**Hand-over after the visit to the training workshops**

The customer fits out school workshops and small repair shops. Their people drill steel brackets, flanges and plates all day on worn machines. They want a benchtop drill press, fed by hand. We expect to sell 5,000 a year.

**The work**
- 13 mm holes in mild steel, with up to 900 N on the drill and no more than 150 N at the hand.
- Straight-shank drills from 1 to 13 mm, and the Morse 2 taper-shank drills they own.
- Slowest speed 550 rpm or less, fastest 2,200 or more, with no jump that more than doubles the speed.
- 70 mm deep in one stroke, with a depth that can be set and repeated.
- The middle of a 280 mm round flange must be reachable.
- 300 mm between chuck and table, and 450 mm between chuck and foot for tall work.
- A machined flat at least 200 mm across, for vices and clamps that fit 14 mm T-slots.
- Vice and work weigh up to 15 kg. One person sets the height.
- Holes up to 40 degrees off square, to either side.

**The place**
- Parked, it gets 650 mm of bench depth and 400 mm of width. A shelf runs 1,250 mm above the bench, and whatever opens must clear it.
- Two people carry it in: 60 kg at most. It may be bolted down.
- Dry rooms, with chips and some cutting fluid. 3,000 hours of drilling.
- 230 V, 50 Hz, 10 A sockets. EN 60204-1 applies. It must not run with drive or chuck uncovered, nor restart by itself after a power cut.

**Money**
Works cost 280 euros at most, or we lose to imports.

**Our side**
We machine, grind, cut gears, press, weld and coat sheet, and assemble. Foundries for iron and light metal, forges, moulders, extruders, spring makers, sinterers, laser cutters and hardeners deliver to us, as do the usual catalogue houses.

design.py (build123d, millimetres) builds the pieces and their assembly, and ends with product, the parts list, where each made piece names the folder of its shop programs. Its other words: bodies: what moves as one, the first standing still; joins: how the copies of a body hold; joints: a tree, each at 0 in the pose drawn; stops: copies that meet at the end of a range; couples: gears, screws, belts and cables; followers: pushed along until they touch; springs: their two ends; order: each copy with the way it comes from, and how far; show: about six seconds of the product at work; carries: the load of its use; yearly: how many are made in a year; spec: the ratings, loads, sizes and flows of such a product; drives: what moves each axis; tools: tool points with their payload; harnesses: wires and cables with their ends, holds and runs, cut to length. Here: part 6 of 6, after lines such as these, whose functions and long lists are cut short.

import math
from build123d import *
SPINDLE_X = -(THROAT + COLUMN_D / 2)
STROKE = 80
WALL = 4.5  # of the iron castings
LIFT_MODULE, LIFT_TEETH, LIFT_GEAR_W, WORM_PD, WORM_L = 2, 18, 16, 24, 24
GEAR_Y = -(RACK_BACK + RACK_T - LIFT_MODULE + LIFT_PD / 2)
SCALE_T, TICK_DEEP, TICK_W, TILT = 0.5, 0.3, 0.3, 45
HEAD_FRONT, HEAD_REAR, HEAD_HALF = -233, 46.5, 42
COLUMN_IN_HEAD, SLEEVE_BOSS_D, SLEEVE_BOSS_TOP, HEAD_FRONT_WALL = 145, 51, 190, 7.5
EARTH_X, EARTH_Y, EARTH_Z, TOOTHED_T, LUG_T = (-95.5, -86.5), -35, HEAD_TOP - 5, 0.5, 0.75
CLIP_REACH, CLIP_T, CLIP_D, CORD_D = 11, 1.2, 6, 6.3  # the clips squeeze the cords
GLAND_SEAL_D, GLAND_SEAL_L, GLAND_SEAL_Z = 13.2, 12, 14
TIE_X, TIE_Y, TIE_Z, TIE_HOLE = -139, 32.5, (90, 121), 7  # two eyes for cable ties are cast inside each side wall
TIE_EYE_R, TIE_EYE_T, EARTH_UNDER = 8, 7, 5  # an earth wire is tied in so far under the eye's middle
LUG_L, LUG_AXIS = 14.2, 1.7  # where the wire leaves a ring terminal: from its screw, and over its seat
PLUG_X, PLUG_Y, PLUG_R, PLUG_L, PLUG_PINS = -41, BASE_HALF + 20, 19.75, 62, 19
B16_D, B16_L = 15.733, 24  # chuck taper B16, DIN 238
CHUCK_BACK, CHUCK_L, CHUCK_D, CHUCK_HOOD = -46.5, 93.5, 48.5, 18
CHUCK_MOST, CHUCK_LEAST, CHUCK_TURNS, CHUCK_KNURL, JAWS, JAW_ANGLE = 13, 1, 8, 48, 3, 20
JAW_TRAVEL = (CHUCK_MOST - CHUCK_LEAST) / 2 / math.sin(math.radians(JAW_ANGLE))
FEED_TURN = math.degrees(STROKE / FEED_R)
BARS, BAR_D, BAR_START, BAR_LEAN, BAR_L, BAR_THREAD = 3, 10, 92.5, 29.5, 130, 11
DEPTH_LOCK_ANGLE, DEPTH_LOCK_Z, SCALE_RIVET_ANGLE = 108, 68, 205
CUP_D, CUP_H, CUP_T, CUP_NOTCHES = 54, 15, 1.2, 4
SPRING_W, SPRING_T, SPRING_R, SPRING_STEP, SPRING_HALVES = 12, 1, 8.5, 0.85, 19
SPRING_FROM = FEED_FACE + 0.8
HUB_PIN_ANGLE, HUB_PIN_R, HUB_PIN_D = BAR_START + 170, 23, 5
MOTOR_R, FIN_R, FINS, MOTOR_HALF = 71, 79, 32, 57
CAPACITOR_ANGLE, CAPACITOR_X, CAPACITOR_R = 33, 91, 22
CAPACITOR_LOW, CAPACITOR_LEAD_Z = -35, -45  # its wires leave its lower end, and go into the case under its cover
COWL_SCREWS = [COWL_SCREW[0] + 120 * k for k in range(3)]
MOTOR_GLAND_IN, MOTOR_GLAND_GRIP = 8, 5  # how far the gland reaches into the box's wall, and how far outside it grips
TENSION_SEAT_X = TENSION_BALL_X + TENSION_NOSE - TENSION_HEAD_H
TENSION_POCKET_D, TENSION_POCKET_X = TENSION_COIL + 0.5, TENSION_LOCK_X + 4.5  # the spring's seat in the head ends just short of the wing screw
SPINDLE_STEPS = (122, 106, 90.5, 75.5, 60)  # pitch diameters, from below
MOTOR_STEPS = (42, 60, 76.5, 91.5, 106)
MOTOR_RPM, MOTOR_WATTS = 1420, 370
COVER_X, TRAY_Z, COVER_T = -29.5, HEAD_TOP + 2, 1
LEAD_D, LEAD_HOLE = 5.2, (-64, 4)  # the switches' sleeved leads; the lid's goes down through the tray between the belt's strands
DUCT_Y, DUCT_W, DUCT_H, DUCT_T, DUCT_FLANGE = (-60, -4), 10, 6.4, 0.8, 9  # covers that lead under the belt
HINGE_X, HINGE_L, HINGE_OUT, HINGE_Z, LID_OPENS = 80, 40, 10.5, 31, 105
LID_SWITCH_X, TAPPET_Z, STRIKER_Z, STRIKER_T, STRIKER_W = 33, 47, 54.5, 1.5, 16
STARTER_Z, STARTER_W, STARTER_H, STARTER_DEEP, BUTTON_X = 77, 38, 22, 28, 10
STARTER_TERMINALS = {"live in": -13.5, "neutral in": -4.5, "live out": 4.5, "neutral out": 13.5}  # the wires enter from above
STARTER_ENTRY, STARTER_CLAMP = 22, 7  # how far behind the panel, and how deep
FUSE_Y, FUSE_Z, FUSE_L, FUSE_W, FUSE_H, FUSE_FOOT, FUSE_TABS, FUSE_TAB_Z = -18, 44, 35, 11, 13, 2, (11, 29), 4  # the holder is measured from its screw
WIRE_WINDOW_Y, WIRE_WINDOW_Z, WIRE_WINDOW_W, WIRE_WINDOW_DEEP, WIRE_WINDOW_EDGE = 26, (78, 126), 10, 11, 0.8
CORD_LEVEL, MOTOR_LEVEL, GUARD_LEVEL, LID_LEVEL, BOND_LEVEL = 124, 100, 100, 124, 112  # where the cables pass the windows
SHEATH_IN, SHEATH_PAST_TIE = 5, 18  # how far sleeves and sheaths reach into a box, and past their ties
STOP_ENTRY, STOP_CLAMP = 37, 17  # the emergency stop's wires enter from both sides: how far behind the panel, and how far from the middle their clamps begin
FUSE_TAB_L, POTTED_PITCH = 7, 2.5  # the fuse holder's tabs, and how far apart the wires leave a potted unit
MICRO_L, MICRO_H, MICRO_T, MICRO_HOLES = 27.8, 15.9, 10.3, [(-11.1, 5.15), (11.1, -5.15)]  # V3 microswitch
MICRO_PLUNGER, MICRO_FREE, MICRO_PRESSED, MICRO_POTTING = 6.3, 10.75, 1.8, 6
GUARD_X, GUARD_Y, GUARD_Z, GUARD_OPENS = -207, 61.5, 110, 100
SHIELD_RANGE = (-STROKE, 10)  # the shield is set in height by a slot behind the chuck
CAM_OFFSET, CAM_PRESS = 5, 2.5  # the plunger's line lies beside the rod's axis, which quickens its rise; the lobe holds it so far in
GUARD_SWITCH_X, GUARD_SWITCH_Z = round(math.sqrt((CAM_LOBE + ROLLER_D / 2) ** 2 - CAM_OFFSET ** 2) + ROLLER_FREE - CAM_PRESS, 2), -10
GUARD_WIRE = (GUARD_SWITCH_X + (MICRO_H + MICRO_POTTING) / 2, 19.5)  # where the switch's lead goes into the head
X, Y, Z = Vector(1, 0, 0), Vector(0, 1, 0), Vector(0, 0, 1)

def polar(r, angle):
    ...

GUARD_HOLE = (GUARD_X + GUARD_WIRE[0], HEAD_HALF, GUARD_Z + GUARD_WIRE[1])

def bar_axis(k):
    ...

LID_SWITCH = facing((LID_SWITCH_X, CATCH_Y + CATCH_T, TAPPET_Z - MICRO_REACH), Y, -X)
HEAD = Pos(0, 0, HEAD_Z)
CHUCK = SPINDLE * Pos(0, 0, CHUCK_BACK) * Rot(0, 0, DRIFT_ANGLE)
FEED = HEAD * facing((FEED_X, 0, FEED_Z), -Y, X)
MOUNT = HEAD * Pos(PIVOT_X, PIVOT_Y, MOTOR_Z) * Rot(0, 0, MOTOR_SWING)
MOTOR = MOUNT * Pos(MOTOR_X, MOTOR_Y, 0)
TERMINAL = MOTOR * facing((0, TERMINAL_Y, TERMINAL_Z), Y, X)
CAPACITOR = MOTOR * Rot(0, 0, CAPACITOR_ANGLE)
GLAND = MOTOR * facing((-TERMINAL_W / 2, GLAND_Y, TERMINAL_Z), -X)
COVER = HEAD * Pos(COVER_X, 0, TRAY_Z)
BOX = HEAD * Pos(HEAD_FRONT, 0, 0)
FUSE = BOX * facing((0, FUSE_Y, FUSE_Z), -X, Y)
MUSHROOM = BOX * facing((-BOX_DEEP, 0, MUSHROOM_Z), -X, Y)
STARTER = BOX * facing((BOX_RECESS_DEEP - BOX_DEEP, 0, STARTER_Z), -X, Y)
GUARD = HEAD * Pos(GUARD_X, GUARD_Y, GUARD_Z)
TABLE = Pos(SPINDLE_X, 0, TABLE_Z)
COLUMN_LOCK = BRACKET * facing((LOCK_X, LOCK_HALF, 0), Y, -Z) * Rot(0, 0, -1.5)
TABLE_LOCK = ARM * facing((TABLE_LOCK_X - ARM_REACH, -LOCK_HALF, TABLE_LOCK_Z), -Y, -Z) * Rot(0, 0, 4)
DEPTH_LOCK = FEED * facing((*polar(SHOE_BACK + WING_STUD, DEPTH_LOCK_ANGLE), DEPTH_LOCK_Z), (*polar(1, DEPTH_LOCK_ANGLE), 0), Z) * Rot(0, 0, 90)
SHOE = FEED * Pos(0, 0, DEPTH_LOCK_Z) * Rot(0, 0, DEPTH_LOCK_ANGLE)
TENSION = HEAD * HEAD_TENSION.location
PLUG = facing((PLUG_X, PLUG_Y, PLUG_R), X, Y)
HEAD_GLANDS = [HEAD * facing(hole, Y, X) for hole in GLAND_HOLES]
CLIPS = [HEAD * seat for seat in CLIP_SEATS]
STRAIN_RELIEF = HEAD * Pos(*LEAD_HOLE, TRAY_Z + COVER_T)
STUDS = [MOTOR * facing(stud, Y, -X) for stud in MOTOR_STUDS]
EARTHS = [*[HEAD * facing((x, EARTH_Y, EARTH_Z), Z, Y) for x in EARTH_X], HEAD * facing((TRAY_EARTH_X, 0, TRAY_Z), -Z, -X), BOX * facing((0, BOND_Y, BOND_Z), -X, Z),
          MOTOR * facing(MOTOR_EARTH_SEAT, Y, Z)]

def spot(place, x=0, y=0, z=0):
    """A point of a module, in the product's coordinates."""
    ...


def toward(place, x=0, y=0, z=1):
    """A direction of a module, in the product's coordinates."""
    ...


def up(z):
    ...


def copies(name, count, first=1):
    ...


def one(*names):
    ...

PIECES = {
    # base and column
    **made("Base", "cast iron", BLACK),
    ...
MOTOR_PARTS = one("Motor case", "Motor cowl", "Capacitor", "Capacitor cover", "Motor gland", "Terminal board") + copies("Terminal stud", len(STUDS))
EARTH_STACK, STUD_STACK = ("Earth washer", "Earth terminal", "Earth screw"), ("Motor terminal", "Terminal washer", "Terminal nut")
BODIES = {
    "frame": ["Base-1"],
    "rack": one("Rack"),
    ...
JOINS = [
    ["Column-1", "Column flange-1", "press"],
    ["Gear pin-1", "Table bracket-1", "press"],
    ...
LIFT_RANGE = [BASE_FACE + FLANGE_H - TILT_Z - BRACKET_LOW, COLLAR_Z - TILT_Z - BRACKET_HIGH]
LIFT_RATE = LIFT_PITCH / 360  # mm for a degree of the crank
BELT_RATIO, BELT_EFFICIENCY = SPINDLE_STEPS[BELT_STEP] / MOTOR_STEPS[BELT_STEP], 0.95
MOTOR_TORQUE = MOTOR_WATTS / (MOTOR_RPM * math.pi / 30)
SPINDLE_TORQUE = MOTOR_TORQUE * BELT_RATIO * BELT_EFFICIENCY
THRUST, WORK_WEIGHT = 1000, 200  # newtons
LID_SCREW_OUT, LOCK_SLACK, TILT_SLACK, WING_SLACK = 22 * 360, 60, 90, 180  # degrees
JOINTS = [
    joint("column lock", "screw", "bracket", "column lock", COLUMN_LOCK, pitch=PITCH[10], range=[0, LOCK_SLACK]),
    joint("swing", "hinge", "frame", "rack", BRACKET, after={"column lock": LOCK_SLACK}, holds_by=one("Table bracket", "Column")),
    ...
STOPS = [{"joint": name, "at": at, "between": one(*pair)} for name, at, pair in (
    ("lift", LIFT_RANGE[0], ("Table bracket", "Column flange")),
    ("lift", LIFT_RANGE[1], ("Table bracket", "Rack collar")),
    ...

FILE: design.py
STOPS += [{"joint": "shield", "at": at, "between": ["Chuck shield-1", f"Shield screw-{k}"]} for k, at in enumerate(SHIELD_RANGE, 1)]

COUPLES = [
    {"follows": "lift gear", "drive": "crank", "ratio": 1 / LIFT_TEETH, "between": one("Lift gear", "Worm")},
    {"follows": "lift", "drive": "lift gear", "ratio": LIFT_RATE * LIFT_TEETH, "between": one("Rack", "Lift gear")},
    {"follows": "quill", "drive": "feed", "ratio": STROKE / FEED_TURN, "between": one("Quill", "Pinion shaft")},
    {"follows": "spindle pulley", "drive": "spindle", "ratio": 1, "between": one("Drive sleeve", "Spindle")},
    {"follows": "rotor", "drive": "spindle pulley", "between": one("Motor pulley", "Spindle pulley"), "belt": "Belt-1"},
    *[{"follows": f"jaw {k}", "drive": "chuck", "ratio": JAW_TRAVEL / 360 / CHUCK_TURNS, "between": [f"Chuck jaw-{k}", "Chuck sleeve-1"], "unit": True} for k in range(1, JAWS + 1)],
]


def put(names, way=None, travel=40):
    step = {"put": [name if name[0] == "@" or name[-1].isdigit() else f"{name}-1" for name in ([names] if isinstance(names, str) else names)]}
    if way is None:
        return step
    if isinstance(way, list) and isinstance(way[0], (list, tuple)):
        return {**step, "path": [list(move) for move in way]}
    return {**step, "from": [round(v, 5) for v in Vector(*way)], "travel": travel}


def group(name, *steps):
    return {"group": name, "steps": list(steps)}


def rings(name, k=1):
    return [f"{name} outer-{k}", f"{name} inner-{k}"]


def earthing(*numbers):
    """The steps that fasten these earth terminals, each on a toothed washer and under a screw of its own."""
    return [put([f"{name}-{k}" for k in numbers], toward(EARTHS[numbers[0] - 1])) for name in EARTH_STACK]


ORDER = [
    put("Base"),
    group("column", put("Column flange"), put("Column", Z, 80)),
    put("@column", Z), put(copies("Flange washer", 4), Z), put(copies("Flange bolt", 4), Z),
    group("bracket",
          put("Table bracket"), put("Worm", [(0, 79, 0), (0, 0, 80)]), put("Lift gear", [(0, 0, -4.5), (0, -GEAR_Y, 0), (0, 0, 110)]), put("Gear pin", X, 60),
          put("Crank", -Y), put("Crank screw", X, 20), put(["Grip spindle", "Crank grip"], -Y), put("Tilt scale", -Y, 30), put("Rack", [(0, 6, 0), (0, 0, 320)])),
    *[group(f"{name.lower()} lock", put(f"{name} lock screw"), put(f"{name} lock lever", toward(place), 20), put(f"Lock pin-{k}", toward(place, 0, 1, 0), 20))
      for k, name, place in ((1, "Column", COLUMN_LOCK), (2, "Table", TABLE_LOCK))],
    put("@bracket", Z, 820), put("Rack collar", Z, 320), put("Collar screw", X), put("@column lock", Y, 50),
    put("Table arm", -X), put("Tilt washer", [(-20, 0, 0), (0, 0, -60)]), put("Tilt bolt", [(-35, 0, 0), (0, 0, -60)]), put("Tilt pointer", -Y, 20),
    put("@table lock", -Y, 50), put("Table", Z, 80),
    group("spindle", put("Spindle"), put(rings("Lower bearing"), Z, 280)),
    group("quill", put("Quill"), put("@spindle", -Z, 290), put("Preload washer", Z, 130), put(rings("Upper bearing"), Z, 130), put("Spindle circlip", Z, 120), put("Quill washer", Z, 260)),
    group("sleeve", put("Drive sleeve"), put(rings("Sleeve bearing", 2), -Z, 50), put("Bearing spacer", -Z), put(rings("Sleeve bearing"), -Z), put("Sleeve circlip", -Z)),
    group("depth ring", put("Depth ring"), put("Depth scale", Y, 20), put("Drive rivet-3", toward(FEED, *polar(1, SCALE_RIVET_ANGLE), 0), 10)),
    group("feed", put("Feed hub"), put("Depth shoe", toward(SHOE, 1, 0, 0), 20), put("@depth ring", Y), put("Pinion shaft", Y, 60), put("Hub pin", toward(FEED, *polar(1, HUB_PIN_ANGLE), 0))),
    group("switch box",
          put("Switch box"), put(["Starter switch", "Start button", "Stop button"], -X, 60), put(["Emergency stop body", "Emergency stop head"], -X),
          put("Emergency stop nut", X, 70), put("Emergency stop contacts", X, 60)),
    group("motor",
          put(MOTOR_PARTS + ["Motor shaft", "Motor fan"]),
          *[put(f"Motor screw-{k + 1}", toward(MOTOR, *polar(1, angle), 0), 12) for k, angle in enumerate(COWL_SCREWS + 2 * [CAPACITOR_ANGLE])],
          *[put(names, toward(MOUNT, -1, 0, 0)) for names in ("Motor plate", copies("Foot bolt", 4))], put(copies("Foot nut", 4), toward(MOUNT, 1, 0, 0), 15)),
    group("tray",
          put("Tray"), put("Lid catch", Z, 60), put("Cable duct", Z, 60), put("Lid nut", Y), put("Earth nut", Z),
          *[put([f"Hinge tray leaf-{k}", f"Hinge lid leaf-{k}"], Y) for k in (1, 2)], put("Tray buffer", Z),
          put(["Lid switch", "Lid switch plunger"], Y), put(copies("Lid switch screw", 2), Y), put("Strain relief", Z, 20), *earthing(3)),
    group("tappet", put("Striker bolt"), put("Striker nut", Z)),
    group("striker", put("Lid striker"), put("Striker weld nut", Z, 15)),
    group("lid", put("Lid"), put("@striker", -Z, 80), put("@tappet", -Z, 50)),
    group("guard",
          put("Guard holder"), put("Guard cam", -Y), put("Guard rod", -Z, 90), put("Cam pin", -Y), put("Guard pin", X), put("Guard shim-3", Z, 20), put("Guard circlip-2", Z, 20),
          *[put(name, -Z, 230) for name in ("Guard shim-2", "Guard spring", "Guard shim", "Guard circlip")],
          put(["Microswitch", "Microswitch plunger"], -Y), put(copies("Guard switch screw", 2), -Y), put("Chuck shield", -Y, 30), put(copies("Shield screw", 2), -Y, 20)),
    group("head",
          put("Head"), put("Bore circlip-1", Z, 50), put("@sleeve", Z, 60), put("Bore circlip-2", Z, 80),
          put("Stop pin", -Y), put("Cup pin", Y), put("Depth pointer", -Y), put(copies("Drive rivet", 2), -Y),
          put("@quill", -Z, 270), put("Guide screw", Y), put("Guide nut", Y), put("@feed", -Y, 140),
          # The cup is turned to wind the spring before its notch goes onto the pin
          put("Return spring", Y), put("Spring cup", Y), put("Spring nut-1", Y), put("Spring nut-2", Y), put(["Wing knob", "Wing screw"], toward(DEPTH_LOCK), 20),
          put("Tension spring", toward(TENSION, 1, 0, 0)), put("Tension rod", toward(TENSION, 1, 0, 0), 100), put(["Wing knob-2", "Wing screw-2"], -Y),
          put("@motor", toward(MOUNT, 1, 0, 0), 50), *[put(f"Pivot {name}-{k}", way) for k, way in ((1, -Z), (2, Z)) for name in ("bush", "bolt")],
          # The head is wired while it is open above and in front; the tray brings its two leads with it, and the switch box goes on last
          put("Fuse holder", -X), put("Fuse holder screw", -X), put("Head grommet", Y), *[put([f"Head gland-{k}", f"Gland seal-{k}"], Y) for k in (1, 2)],
          *earthing(5), *[put(copies(name, 2), toward(TERMINAL)) for name in STUD_STACK], *[put(name, toward(TERMINAL)) for name in ("Terminal lid", "Terminal lid screw")],
          *[put(copies(name, 2), Y) for name in ("Cable clip", "Clip washer", "Clip screw")],
          put("@guard", [(0, 20, 0), (-120, 0, 0)]), put(copies("Holder screw", 2), Y, 50), *earthing(1, 2),
          put(copies("Tray pad", 4), Z), put("@tray", Z, 110), put(copies("Tray washer", 4), Z), put(copies("Tray screw", 4), Z),
          *earthing(4), put("@switch box", -X), put(copies("Box screw", 4), -X, 70),
          put("Spindle pulley", Z, 90), put("Pulley nut", Z), group("motor pulley", put("Motor pulley"), put("Pulley screw", toward(MOTOR, 1, 0, 0))), put("@motor pulley", Z, 60),
          {"put": ["Belt-1"], "in_place": "wound"},  # endless, and laid into its grooves with the motor swung in
          # The lid is welded to its hinges and coated with the tray; it comes with the tray, and stands open while screws, pulleys and belt go in
          put("@lid", [(0, 0, 6), (0, -8, 0), (0, 0, 70)]), put("Lid screw", -Y)),
    put("@head", Z, 200), put(copies("Head screw", 2), -Y),
    *[put(f"{name}-{k + 1}", toward(FEED, *bar_axis(k)[1]), 20) for k in range(BARS) for name in ("Feed bar", "Ball knob")],
    put("Arbor", [(0, 0, -232), (-200, 0, 0)]), put(["Chuck body", "Chuck sleeve", "Chuck hood"] + copies("Chuck jaw", JAWS), [(0, 0, -145), (-200, 0, 0)]),
    put(["Mains plug"] + copies("Plug pin", 2), Z),  # it comes moulded on its cord, and is laid on the bench
]


# ======== Wiring

# Supply: 230 V, 50 Hz, 3.8 A from the plug. There is no board. Fuse, guard switch, emergency stop and lid switch lie in series ahead of the starter.
# Each of the three contacts carries the motor's current: open, it cuts the motor, lets the starter fall out, and leaves the start button dead.
# The guard's contact is shut at rest, and the cam forces it open; the lid holds its own contact shut.
# Protection: the fuse, T 6.3 A, against a short (the thinnest wire behind it bears 8.4 A), and the motor's own thermal protector against overload.
#
#   net      from                               to                                    mm2   A
#   L        plug, moulded                      fuse, insulated receptacle 4.8        1     3.8
#   L fused  fuse, insulated receptacle 4.8     guard switch COM, potted              0.75  3.8
#   L guard  guard switch NC, potted            emergency stop, near side, ferrule    0.75  3.8
#   L stop   emergency stop, far side, ferrule  lid switch COM, potted                0.75  3.8
#   L lid    lid switch NO, potted              starter, live in, ferrule             0.75  3.8
#   N        plug, moulded                      starter, neutral in, ferrule          1     3.8
#   U1, U2   starter's outputs, ferrules        motor's studs, rings M4               1     3.8
#   U1, Z1   capacitor                          motor's windings                      0.75  1.5
#   PE       plug, moulded                      head, earth screw 1, ring M4          1
#   PE       head, earth screw 2, ring M4       motor's case, earth screw 5, ring M4  1
#   PE       head, earth screw 4, ring M4       tray, earth screw 3, ring M4          1
AMPS, CAPACITOR_AMPS = 3.8, 1.5
EARTH_WIRE = "1 mm2 green-yellow"


def wire_end(on, by, place, at, out, **more):
    return {"on": on, "by": by, "at": spot(place, *at), "out": toward(place, *out), **more}


def ring_end(on, terminal, place, **more):
    return wire_end(on, "ring M4", place, (LUG_L, 0, LUG_AXIS), X, drawn=terminal, **more)


def earth_end(k, **more):
    return ring_end(f"Earth screw-{k}", f"Earth terminal-{k}", EARTHS[k - 1] * up(TOOTHED_T), **more)


def starter_end(name):
    return wire_end("Starter switch-1", "ferrule", STARTER, (STARTER_TERMINALS[name], -STARTER_H / 2, -STARTER_ENTRY), -Y)


def stop_end(side):
    return wire_end("Emergency stop contacts-1", "ferrule", MUSHROOM, (side * STOP_CLAMP, 0, -STOP_ENTRY), side * X)


def fuse_end(k):
    return wire_end("Fuse holder-1", "spade 4.8", FUSE, (FUSE_TABS[k], -FUSE_W / 2, FUSE_TAB_Z), -Y, row=toward(FUSE, *X))


def potted_end(on, place, at, out, row):
    """The two wires that a unit comes with."""
    return wire_end(on, "lead", place, at, out, row=toward(place, *row), pitch=POTTED_PITCH)


def passing(place, at, along, **more):
    """A place that a run passes along a line: a hold, or the end of a sheath or sleeve."""
    return {"at": spot(place, *at), "along": toward(place, *along), **more}


def at_eye(side, z, d, past=0, **more):
    """A run of the diameter d against the nose of an eye in the head, or so far past it."""
    return passing(HEAD, (TIE_X - past, side * (TIE_Y - TIE_EYE_R - d / 2), z), -X, **more)


def under_eye(side, k, **more):
    """An earth wire that is tied in under the cable at an eye."""
    return at_eye(side, TIE_Z[k] - EARTH_UNDER, 0, tie="Head-1", **more)


def in_box(side, level):
    """Where a sleeve ends in the switch box, and its wires part."""
    return passing(BOX, (-SHEATH_IN, side * WIRE_WINDOW_Y, level), -X)


def cord_holds(k, level):
    """The motor cable (0) and the mains cord (1) are each held by a clip, anchored in a gland, and tied inside the head."""
    return {"clip": passing(CLIPS[k], (0, 0, CLIP_T + CLIP_D / 2), -Y, by=f"Cable clip-{k + 1}", after=f"Clip screw-{k + 1}"),
            "gland": passing(HEAD_GLANDS[k], (0, 0, GLAND_SEAL_Z), -Z, by=f"Gland seal-{k + 1}"),
            "tie": at_eye(1, TIE_Z[k], CORD_D, tie="Head-1"), "earth tie": under_eye(1, k), "box": in_box(1, level)}


def three_core(start, end, live, neutral):
    cores = ((live, "brown", AMPS), (neutral, "blue", AMPS), ("PE", "green-yellow", 0))
    return {"kind": "3x1 H05VV-F cable", "d": CORD_D, "from": start, "to": end, "cores": [[net, net, net, colour, amps] for net, colour, amps in cores]}


def led(place, *points):
    """Where the fitter leads a run."""
    return [spot(place, *point) for point in points]


def past_tube(side, level):
    """Between the spindle's tube and a side wall of the head, and on through the window."""
    return led(HEAD, (SPINDLE_X, side * (SLEEVE_BOSS_D / 2 + HEAD_HALF - WALL) / 2, level), (HEAD_FRONT + HEAD_FRONT_WALL, side * WIRE_WINDOW_Y, level))


def sleeved(*run):
    return {"via": list(run), "cover": "sleeve"}


# Every wire to a switch has a loop in the switch box, so that the box can be held off and turned to reach its screws.
# Each earth core is the longest of its cable and is laid back in a slack loop, so that it lets go last.
MAINS_CORD = {
    "name": "Mains cord", "after": "Head gland-2",
    "ends": {"plug": wire_end("Mains plug-1", "mould", PLUG, (0, 0, PLUG_L), Z),
             "sheath": at_eye(1, TIE_Z[1], CORD_D, SHEATH_PAST_TIE, by="strip"),
             "earth": earth_end(1), "fuse": fuse_end(1), "neutral": starter_end("neutral in")},
    "holds": cord_holds(1, CORD_LEVEL),
    "runs": [["plug", 1670, *led(Pos(), (80, 190, 4), (20, 280, 4), (-180, 300, 4), (-270, 240, 4), (-170, 185, 4), (-60, 170, 50), (-20, 140, 160), (-10, 120, 400)),
              *led(HEAD, (20, 110, -20), (14, 96, 40), (10, 70, 88)), "clip"],
             ["clip", 135, *led(HEAD, (-22, 54, 139), (-44, 74, 142), (-68, 92, 130), (-84, 82, 120)), "gland", 80, "tie", SHEATH_PAST_TIE, "sheath"],
             ["sheath", 70, *led(HEAD, (-174, 16, 114), (-166, 18, 104), (-152, 23, 112)), "earth tie", 130, *led(HEAD, (-118, 20, 107), (-96, 6, 106), (-88, 4, 126), (-92, 2, 148)), "earth"],
             sleeved("sheath", 84, *past_tube(1, CORD_LEVEL), "box"),
             ["box", 90, *led(BOX, (-13, 20, 126), (-8, 12, 124), (-4.5, 11, 112)), "fuse"],
             ["box", 100, *led(BOX, (-29, 23, 126), (-41, 24, 116), (-35, 20, 102), (-27, 5, 104), (-20, -3.5, 100)), "neutral"]],
    "cables": [three_core("plug", "sheath", "L", "N")],
    "wires": [["L", "sheath.L", "fuse.1", "1 mm2 brown", AMPS], ["N", "sheath.N", "neutral.1", "1 mm2 blue", AMPS], ["PE", "sheath.PE", "earth.1", EARTH_WIRE]]}

# It crosses the motor's swing in a loop round the lower pivot. The motor's gland is too narrow for rings: these three are crimped after threading.
MOTOR_CABLE = {
    "name": "Motor cable", "after": "Head gland-1",
    "ends": {**{f"u{k}": ring_end(f"Terminal stud-{k}", f"Motor terminal-{k}", stud, fitted_in_place=True) for k, stud in enumerate(STUDS, 1)},
             "case": earth_end(5, fitted_in_place=True),
             "entry": passing(GLAND, (0, 0, -MOTOR_GLAND_IN - SHEATH_IN), -Z, by="strip", body="motor"),
             "sheath": at_eye(1, TIE_Z[0], CORD_D, SHEATH_PAST_TIE, by="strip"),
             "earth": earth_end(2), "live": starter_end("live out"), "neutral": starter_end("neutral out")},
    "holds": {"motor gland": passing(GLAND, (0, 0, MOTOR_GLAND_GRIP), Z, by="Motor gland-1"), **cord_holds(0, MOTOR_LEVEL)},
    "runs": [["entry", 57, *led(MOTOR, (-18, 94, -24), (-20, 104, -16), (-27, 96, -13)), "u1"],
             ["entry", 57, *led(MOTOR, (-18, 94, -32), (-20, 104, -40), (-27, 96, -43)), "u2"],
             ["entry", 105, *led(MOTOR, (-14, 98, -28), (-2, 106, -24), (12, 106, -11), (25, 100, -8), (29, 92, -20)), "case"],
             ["entry", SHEATH_IN + MOTOR_GLAND_IN + MOTOR_GLAND_GRIP, "motor gland"],
             ["motor gland", 205, *led(HEAD, (68, 78, 30), (58, 76, 6), (36, 78, -6), (14, 82, 6), (10, 78, 34), (22, 60, 62)), "clip"],
             ["clip", 135, *led(HEAD, (-27, 54, 88), (-36, 75, 89), (-60, 91, 87), (-82, 79, 84)), "gland", 80, "tie", SHEATH_PAST_TIE, "sheath"],
             ["sheath", 70, *led(HEAD, (-174, 16, 83), (-166, 18, 73), (-152, 23, 81)), "earth tie", 150, *led(HEAD, (-118, 16, 80), (-88, 6, 88), (-74, 8, 115), (-80, 4, 146)), "earth"],
             sleeved("sheath", 85, *past_tube(1, MOTOR_LEVEL), "box"),
             ["box", 110, *led(BOX, (-13, 28.5, 92), (-14, 28.5, 78), (-24, 28.5, 71), (-34, 28.5, 79), (-32, 27, 95), (-24, 16, 104)), "live"],
             ["box", 100, *led(BOX, (-13, 23, 92), (-14, 23, 78), (-24, 23, 71), (-34, 23, 79), (-32, 22, 92), (-25, 17, 100)), "neutral"]],
    "cables": [three_core("sheath", "entry", "U1", "U2")],
    "wires": [["U1", "sheath.U1", "live.1", "1 mm2 brown", AMPS], ["U2", "sheath.U2", "neutral.1", "1 mm2 blue", AMPS], ["PE", "sheath.PE", "earth.1", EARTH_WIRE],
              ["U1", "entry.U1", "u1.1", "1 mm2 brown", AMPS], ["U2", "entry.U2", "u2.1", "1 mm2 blue", AMPS], ["PE", "entry.PE", "case.1", EARTH_WIRE]]}

# From the holder through the grommet and across the head; its bend there lets the holder be drawn off the wall.
GUARD_LEAD = {
    "name": "Guard lead", "after": "@guard",
    "ends": {"switch": potted_end("Microswitch-1", GUARD, (GUARD_WIRE[0], CAM_OFFSET, GUARD_SWITCH_Z + MICRO_L / 2), Z, Y), "fuse": fuse_end(0), "stop": stop_end(-1)},
    "holds": {"tie": at_eye(-1, TIE_Z[0], LEAD_D, tie="Head-1"), "box": in_box(-1, GUARD_LEVEL)},
    "runs": [sleeved("switch", 150, *led(HEAD, GUARD_HOLE, (-160, 19, 130), (-140, 12, 126), (-121, 0, 110), (-124, -16, 94)), "tie", 102, *past_tube(-1, GUARD_LEVEL), "box"),
             ["box", 70, *led(BOX, (-15, -20, 102), (-11, -10, 102), (-4.5, -7, 92)), "fuse"],
             ["box", 105, *led(BOX, (-15, -26, 92), (-15, -26, 78), (-25, -26, 71), (-35, -27, 80), (-27, -29, 96), (-18, -30, 108)), "stop"]],
    "wires": [["L fused", "fuse.1", "switch.COM", "0.75 mm2 brown", AMPS], ["L guard", "switch.NC", "stop.1", "0.75 mm2 black", AMPS]]}

# Laid in the tray on the bench: under the belt through the duct, then drawn short and locked by the bushing, so that no slack can reach the belt.
# Its slack, and the earth lead's, lies in the head, and lets the tray be held up while they are tied.
LID_LEAD = {
    "name": "Lid lead", "after": "Lid switch screw-1",
    "ends": {"switch": potted_end("Lid switch-1", COVER * LID_SWITCH, (0, -MICRO_H / 2 - MICRO_POTTING, MICRO_T / 2), -Y, X), "stop": stop_end(1), "live": starter_end("live in")},
    "holds": {"bushing": passing(STRAIN_RELIEF, (0, 0, 0), -Z, by="Strain relief-1", after="Strain relief-1"),
              "tie": at_eye(-1, TIE_Z[1], LEAD_D, tie="Head-1", after="@tray"), "box": in_box(-1, LID_LEVEL)},
    "runs": [sleeved("switch", 180, *led(COVER, *[(LID_SWITCH_X, y, COVER_T + (DUCT_H - DUCT_T) / 2) for y in DUCT_Y]), *led(HEAD, (-10, 8, 167), (-52, 5, 179)), "bushing"),
             sleeved("bushing", 150, *led(HEAD, (-62, 0, 120), (-72, -14, 96), (-95, -27, 96), (-115, -26, 114)), "tie", 102, *past_tube(-1, LID_LEVEL), "box"),
             ["box", 115, *led(BOX, (-17, -20, 132), (-37, -12, 140), (-39, 10, 140), (-25, 24, 135), (-17, 30, 122)), "stop"],
             ["box", 100, *led(BOX, (-29, -25, 128), (-43, -25, 118), (-39, -22, 104), (-25, -16, 102)), "live"]],
    "wires": [["L stop", "stop.1", "switch.COM", "0.75 mm2 brown", AMPS], ["L lid", "switch.NO", "live.1", "0.75 mm2 black", AMPS]]}

TRAY_EARTH = {
    "name": "Tray earth", "after": "Earth terminal-3",
    "ends": {"tray": earth_end(3), "head": earth_end(4)},
    "holds": {"tie": under_eye(-1, 1, after="@tray")},
    "runs": [["tray", 150, *led(HEAD, (-148, 6, 150), (-128, 14, 139), (-102, 4, 128), (-106, -16, 112)), "tie", 125, *past_tube(-1, BOND_LEVEL), *led(BOX, (-7, -20, 108)), "head"]],
    "wires": [["PE", "tray.1", "head.1", EARTH_WIRE]]}

# They come fitted with the motor.
CAPACITOR_LEADS = {
    "name": "Capacitor leads", "after": "Capacitor-1",
    "ends": {"capacitor": potted_end("Capacitor-1", CAPACITOR, (CAPACITOR_X, 0, CAPACITOR_LOW), -Z, Y), "windings": potted_end("Motor case-1", CAPACITOR, (MOTOR_R, 0, CAPACITOR_LEAD_Z), X, Y)},
    "runs": [["capacitor", 26, "windings"]],
    "wires": [["U1", "capacitor.1", "windings.1", "0.75 mm2 silicone red", CAPACITOR_AMPS], ["Z1", "capacitor.2", "windings.2", "0.75 mm2 silicone white", CAPACITOR_AMPS]]}

HARNESSES = [MAINS_CORD, MOTOR_CABLE, GUARD_LEAD, LID_LEAD, TRAY_EARTH, CAPACITOR_LEADS]

product = {
    "name": "Bench drill press",
    "yearly": 5000,
    "pieces": PIECES,
    "bodies": BODIES,
    "joins": JOINS,
    "joints": JOINTS,
    "stops": STOPS,
    "couples": COUPLES,

    "followers": [
        {"joint": "tension rod", "between": one("Tension rod", "Motor plate"), "toward": 1},
        {"joint": "lid plunger", "between": one("Lid switch plunger", "Striker bolt"), "toward": 1},
        {"joint": "guard plunger", "between": one("Microswitch plunger", "Guard cam"), "toward": 1}],
    "springs": [
        {"copy": "Return spring-1", "from": ["frame", spot(FEED, -CUP_D / 2, 0, -SPRING_FROM - SPRING_W / 2)], "to": ["feed", spot(FEED, -6, 0, -SPRING_FROM - SPRING_W / 2)]},
        {"copy": "Tension spring-1", "from": ["frame", spot(TENSION, TENSION_POCKET_X)], "to": ["tension rod", spot(TENSION, TENSION_SEAT_X)]}],
    # Torque and speed are those of the middle step, on which the belt lies; it is moved to the other four by hand
    "drives": [{"joint": "spindle", "by": one("Motor case", "Motor shaft"), "rated": round(SPINDLE_TORQUE, 2), "peak": round(1.7 * SPINDLE_TORQUE, 2), "speed": round(6 * MOTOR_RPM / BELT_RATIO), "brake": False}],
    "tools": [{"on": "Table-1", "at": spot(TABLE), "payload_kg": 20}, {"on": "Chuck hood-1", "at": spot(CHUCK, z=-CHUCK_L), "payload_kg": 0.3}],
    "harnesses": HARNESSES,
    "order": ORDER,
    "show": [
        {"move": {"column lock": LOCK_SLACK, "table lock": LOCK_SLACK, "tilt bolt": TILT_SLACK}, "seconds": 0.2},
        {"move": {"swing": 35, "tilt": TILT}, "seconds": 0.8},
        {"move": {"swing": 0, "tilt": 0, "table turn": 90, "crank": 2520}, "seconds": 1.5},
        {"move": {"column lock": 0, "table lock": 0, "tilt bolt": 0, "start button": 3}, "seconds": 0.2},
        {"move": {"start button": 0, "spindle": 1800, "feed": 320}, "seconds": 1.5, "steady": True},
        {"move": {"spindle": 2880, "feed": 0}, "seconds": 0.9, "steady": True},
        {"move": {"stop button": 3, "lid screw": LID_SCREW_OUT}, "seconds": 0.3},
        {"move": {"stop button": 0, "guard": GUARD_OPENS, "lid": LID_OPENS}, "seconds": 0.9}],
    "carries": [{"on": ["Table-1"], "newtons": WORK_WEIGHT}],  # it stands by itself, but must be bolted down before a loaded table is swung aside
    "spec": {
        "size": [580, 330, 970],  # without the plug
        "grams": 45000,
        "volts": 230,
        "watts": MOTOR_WATTS,
        "mates": [["Spindle-1", "MT2 socket"], ["Arbor-1", "MT2 shank"], ["Arbor-1", "B16 arbor"],
                  ["Table-1", "T-slot 14", spot(TABLE, *polar(90, 45)), [0, 0, 1]], ["Switch box-1", "22 hole", spot(MUSHROOM), toward(MUSHROOM)]],
        "loads": [{"on": "Table-1", "newtons": THRUST, "way": [0, 0, -1], "at": spot(TABLE)},
                  {"on": "Arbor-1", "newtons": THRUST, "way": [0, 0, 1], "at": spot(CHUCK, z=-B16_L)},
                  {"joint": "spindle", "newton_metres": round(MOTOR_TORQUE * SPINDLE_STEPS[0] / MOTOR_STEPS[0] * BELT_EFFICIENCY, 1)}],  # on the slowest step
        "work": [{"drive": "feed", "by": "hand", "out": "quill", "travel": STROKE, "newtons": THRUST},
                 {"drive": "crank", "by": "hand", "out": "lift", "travel": LIFT_RANGE[1] - LIFT_RANGE[0], "newtons": WORK_WEIGHT}]},
}
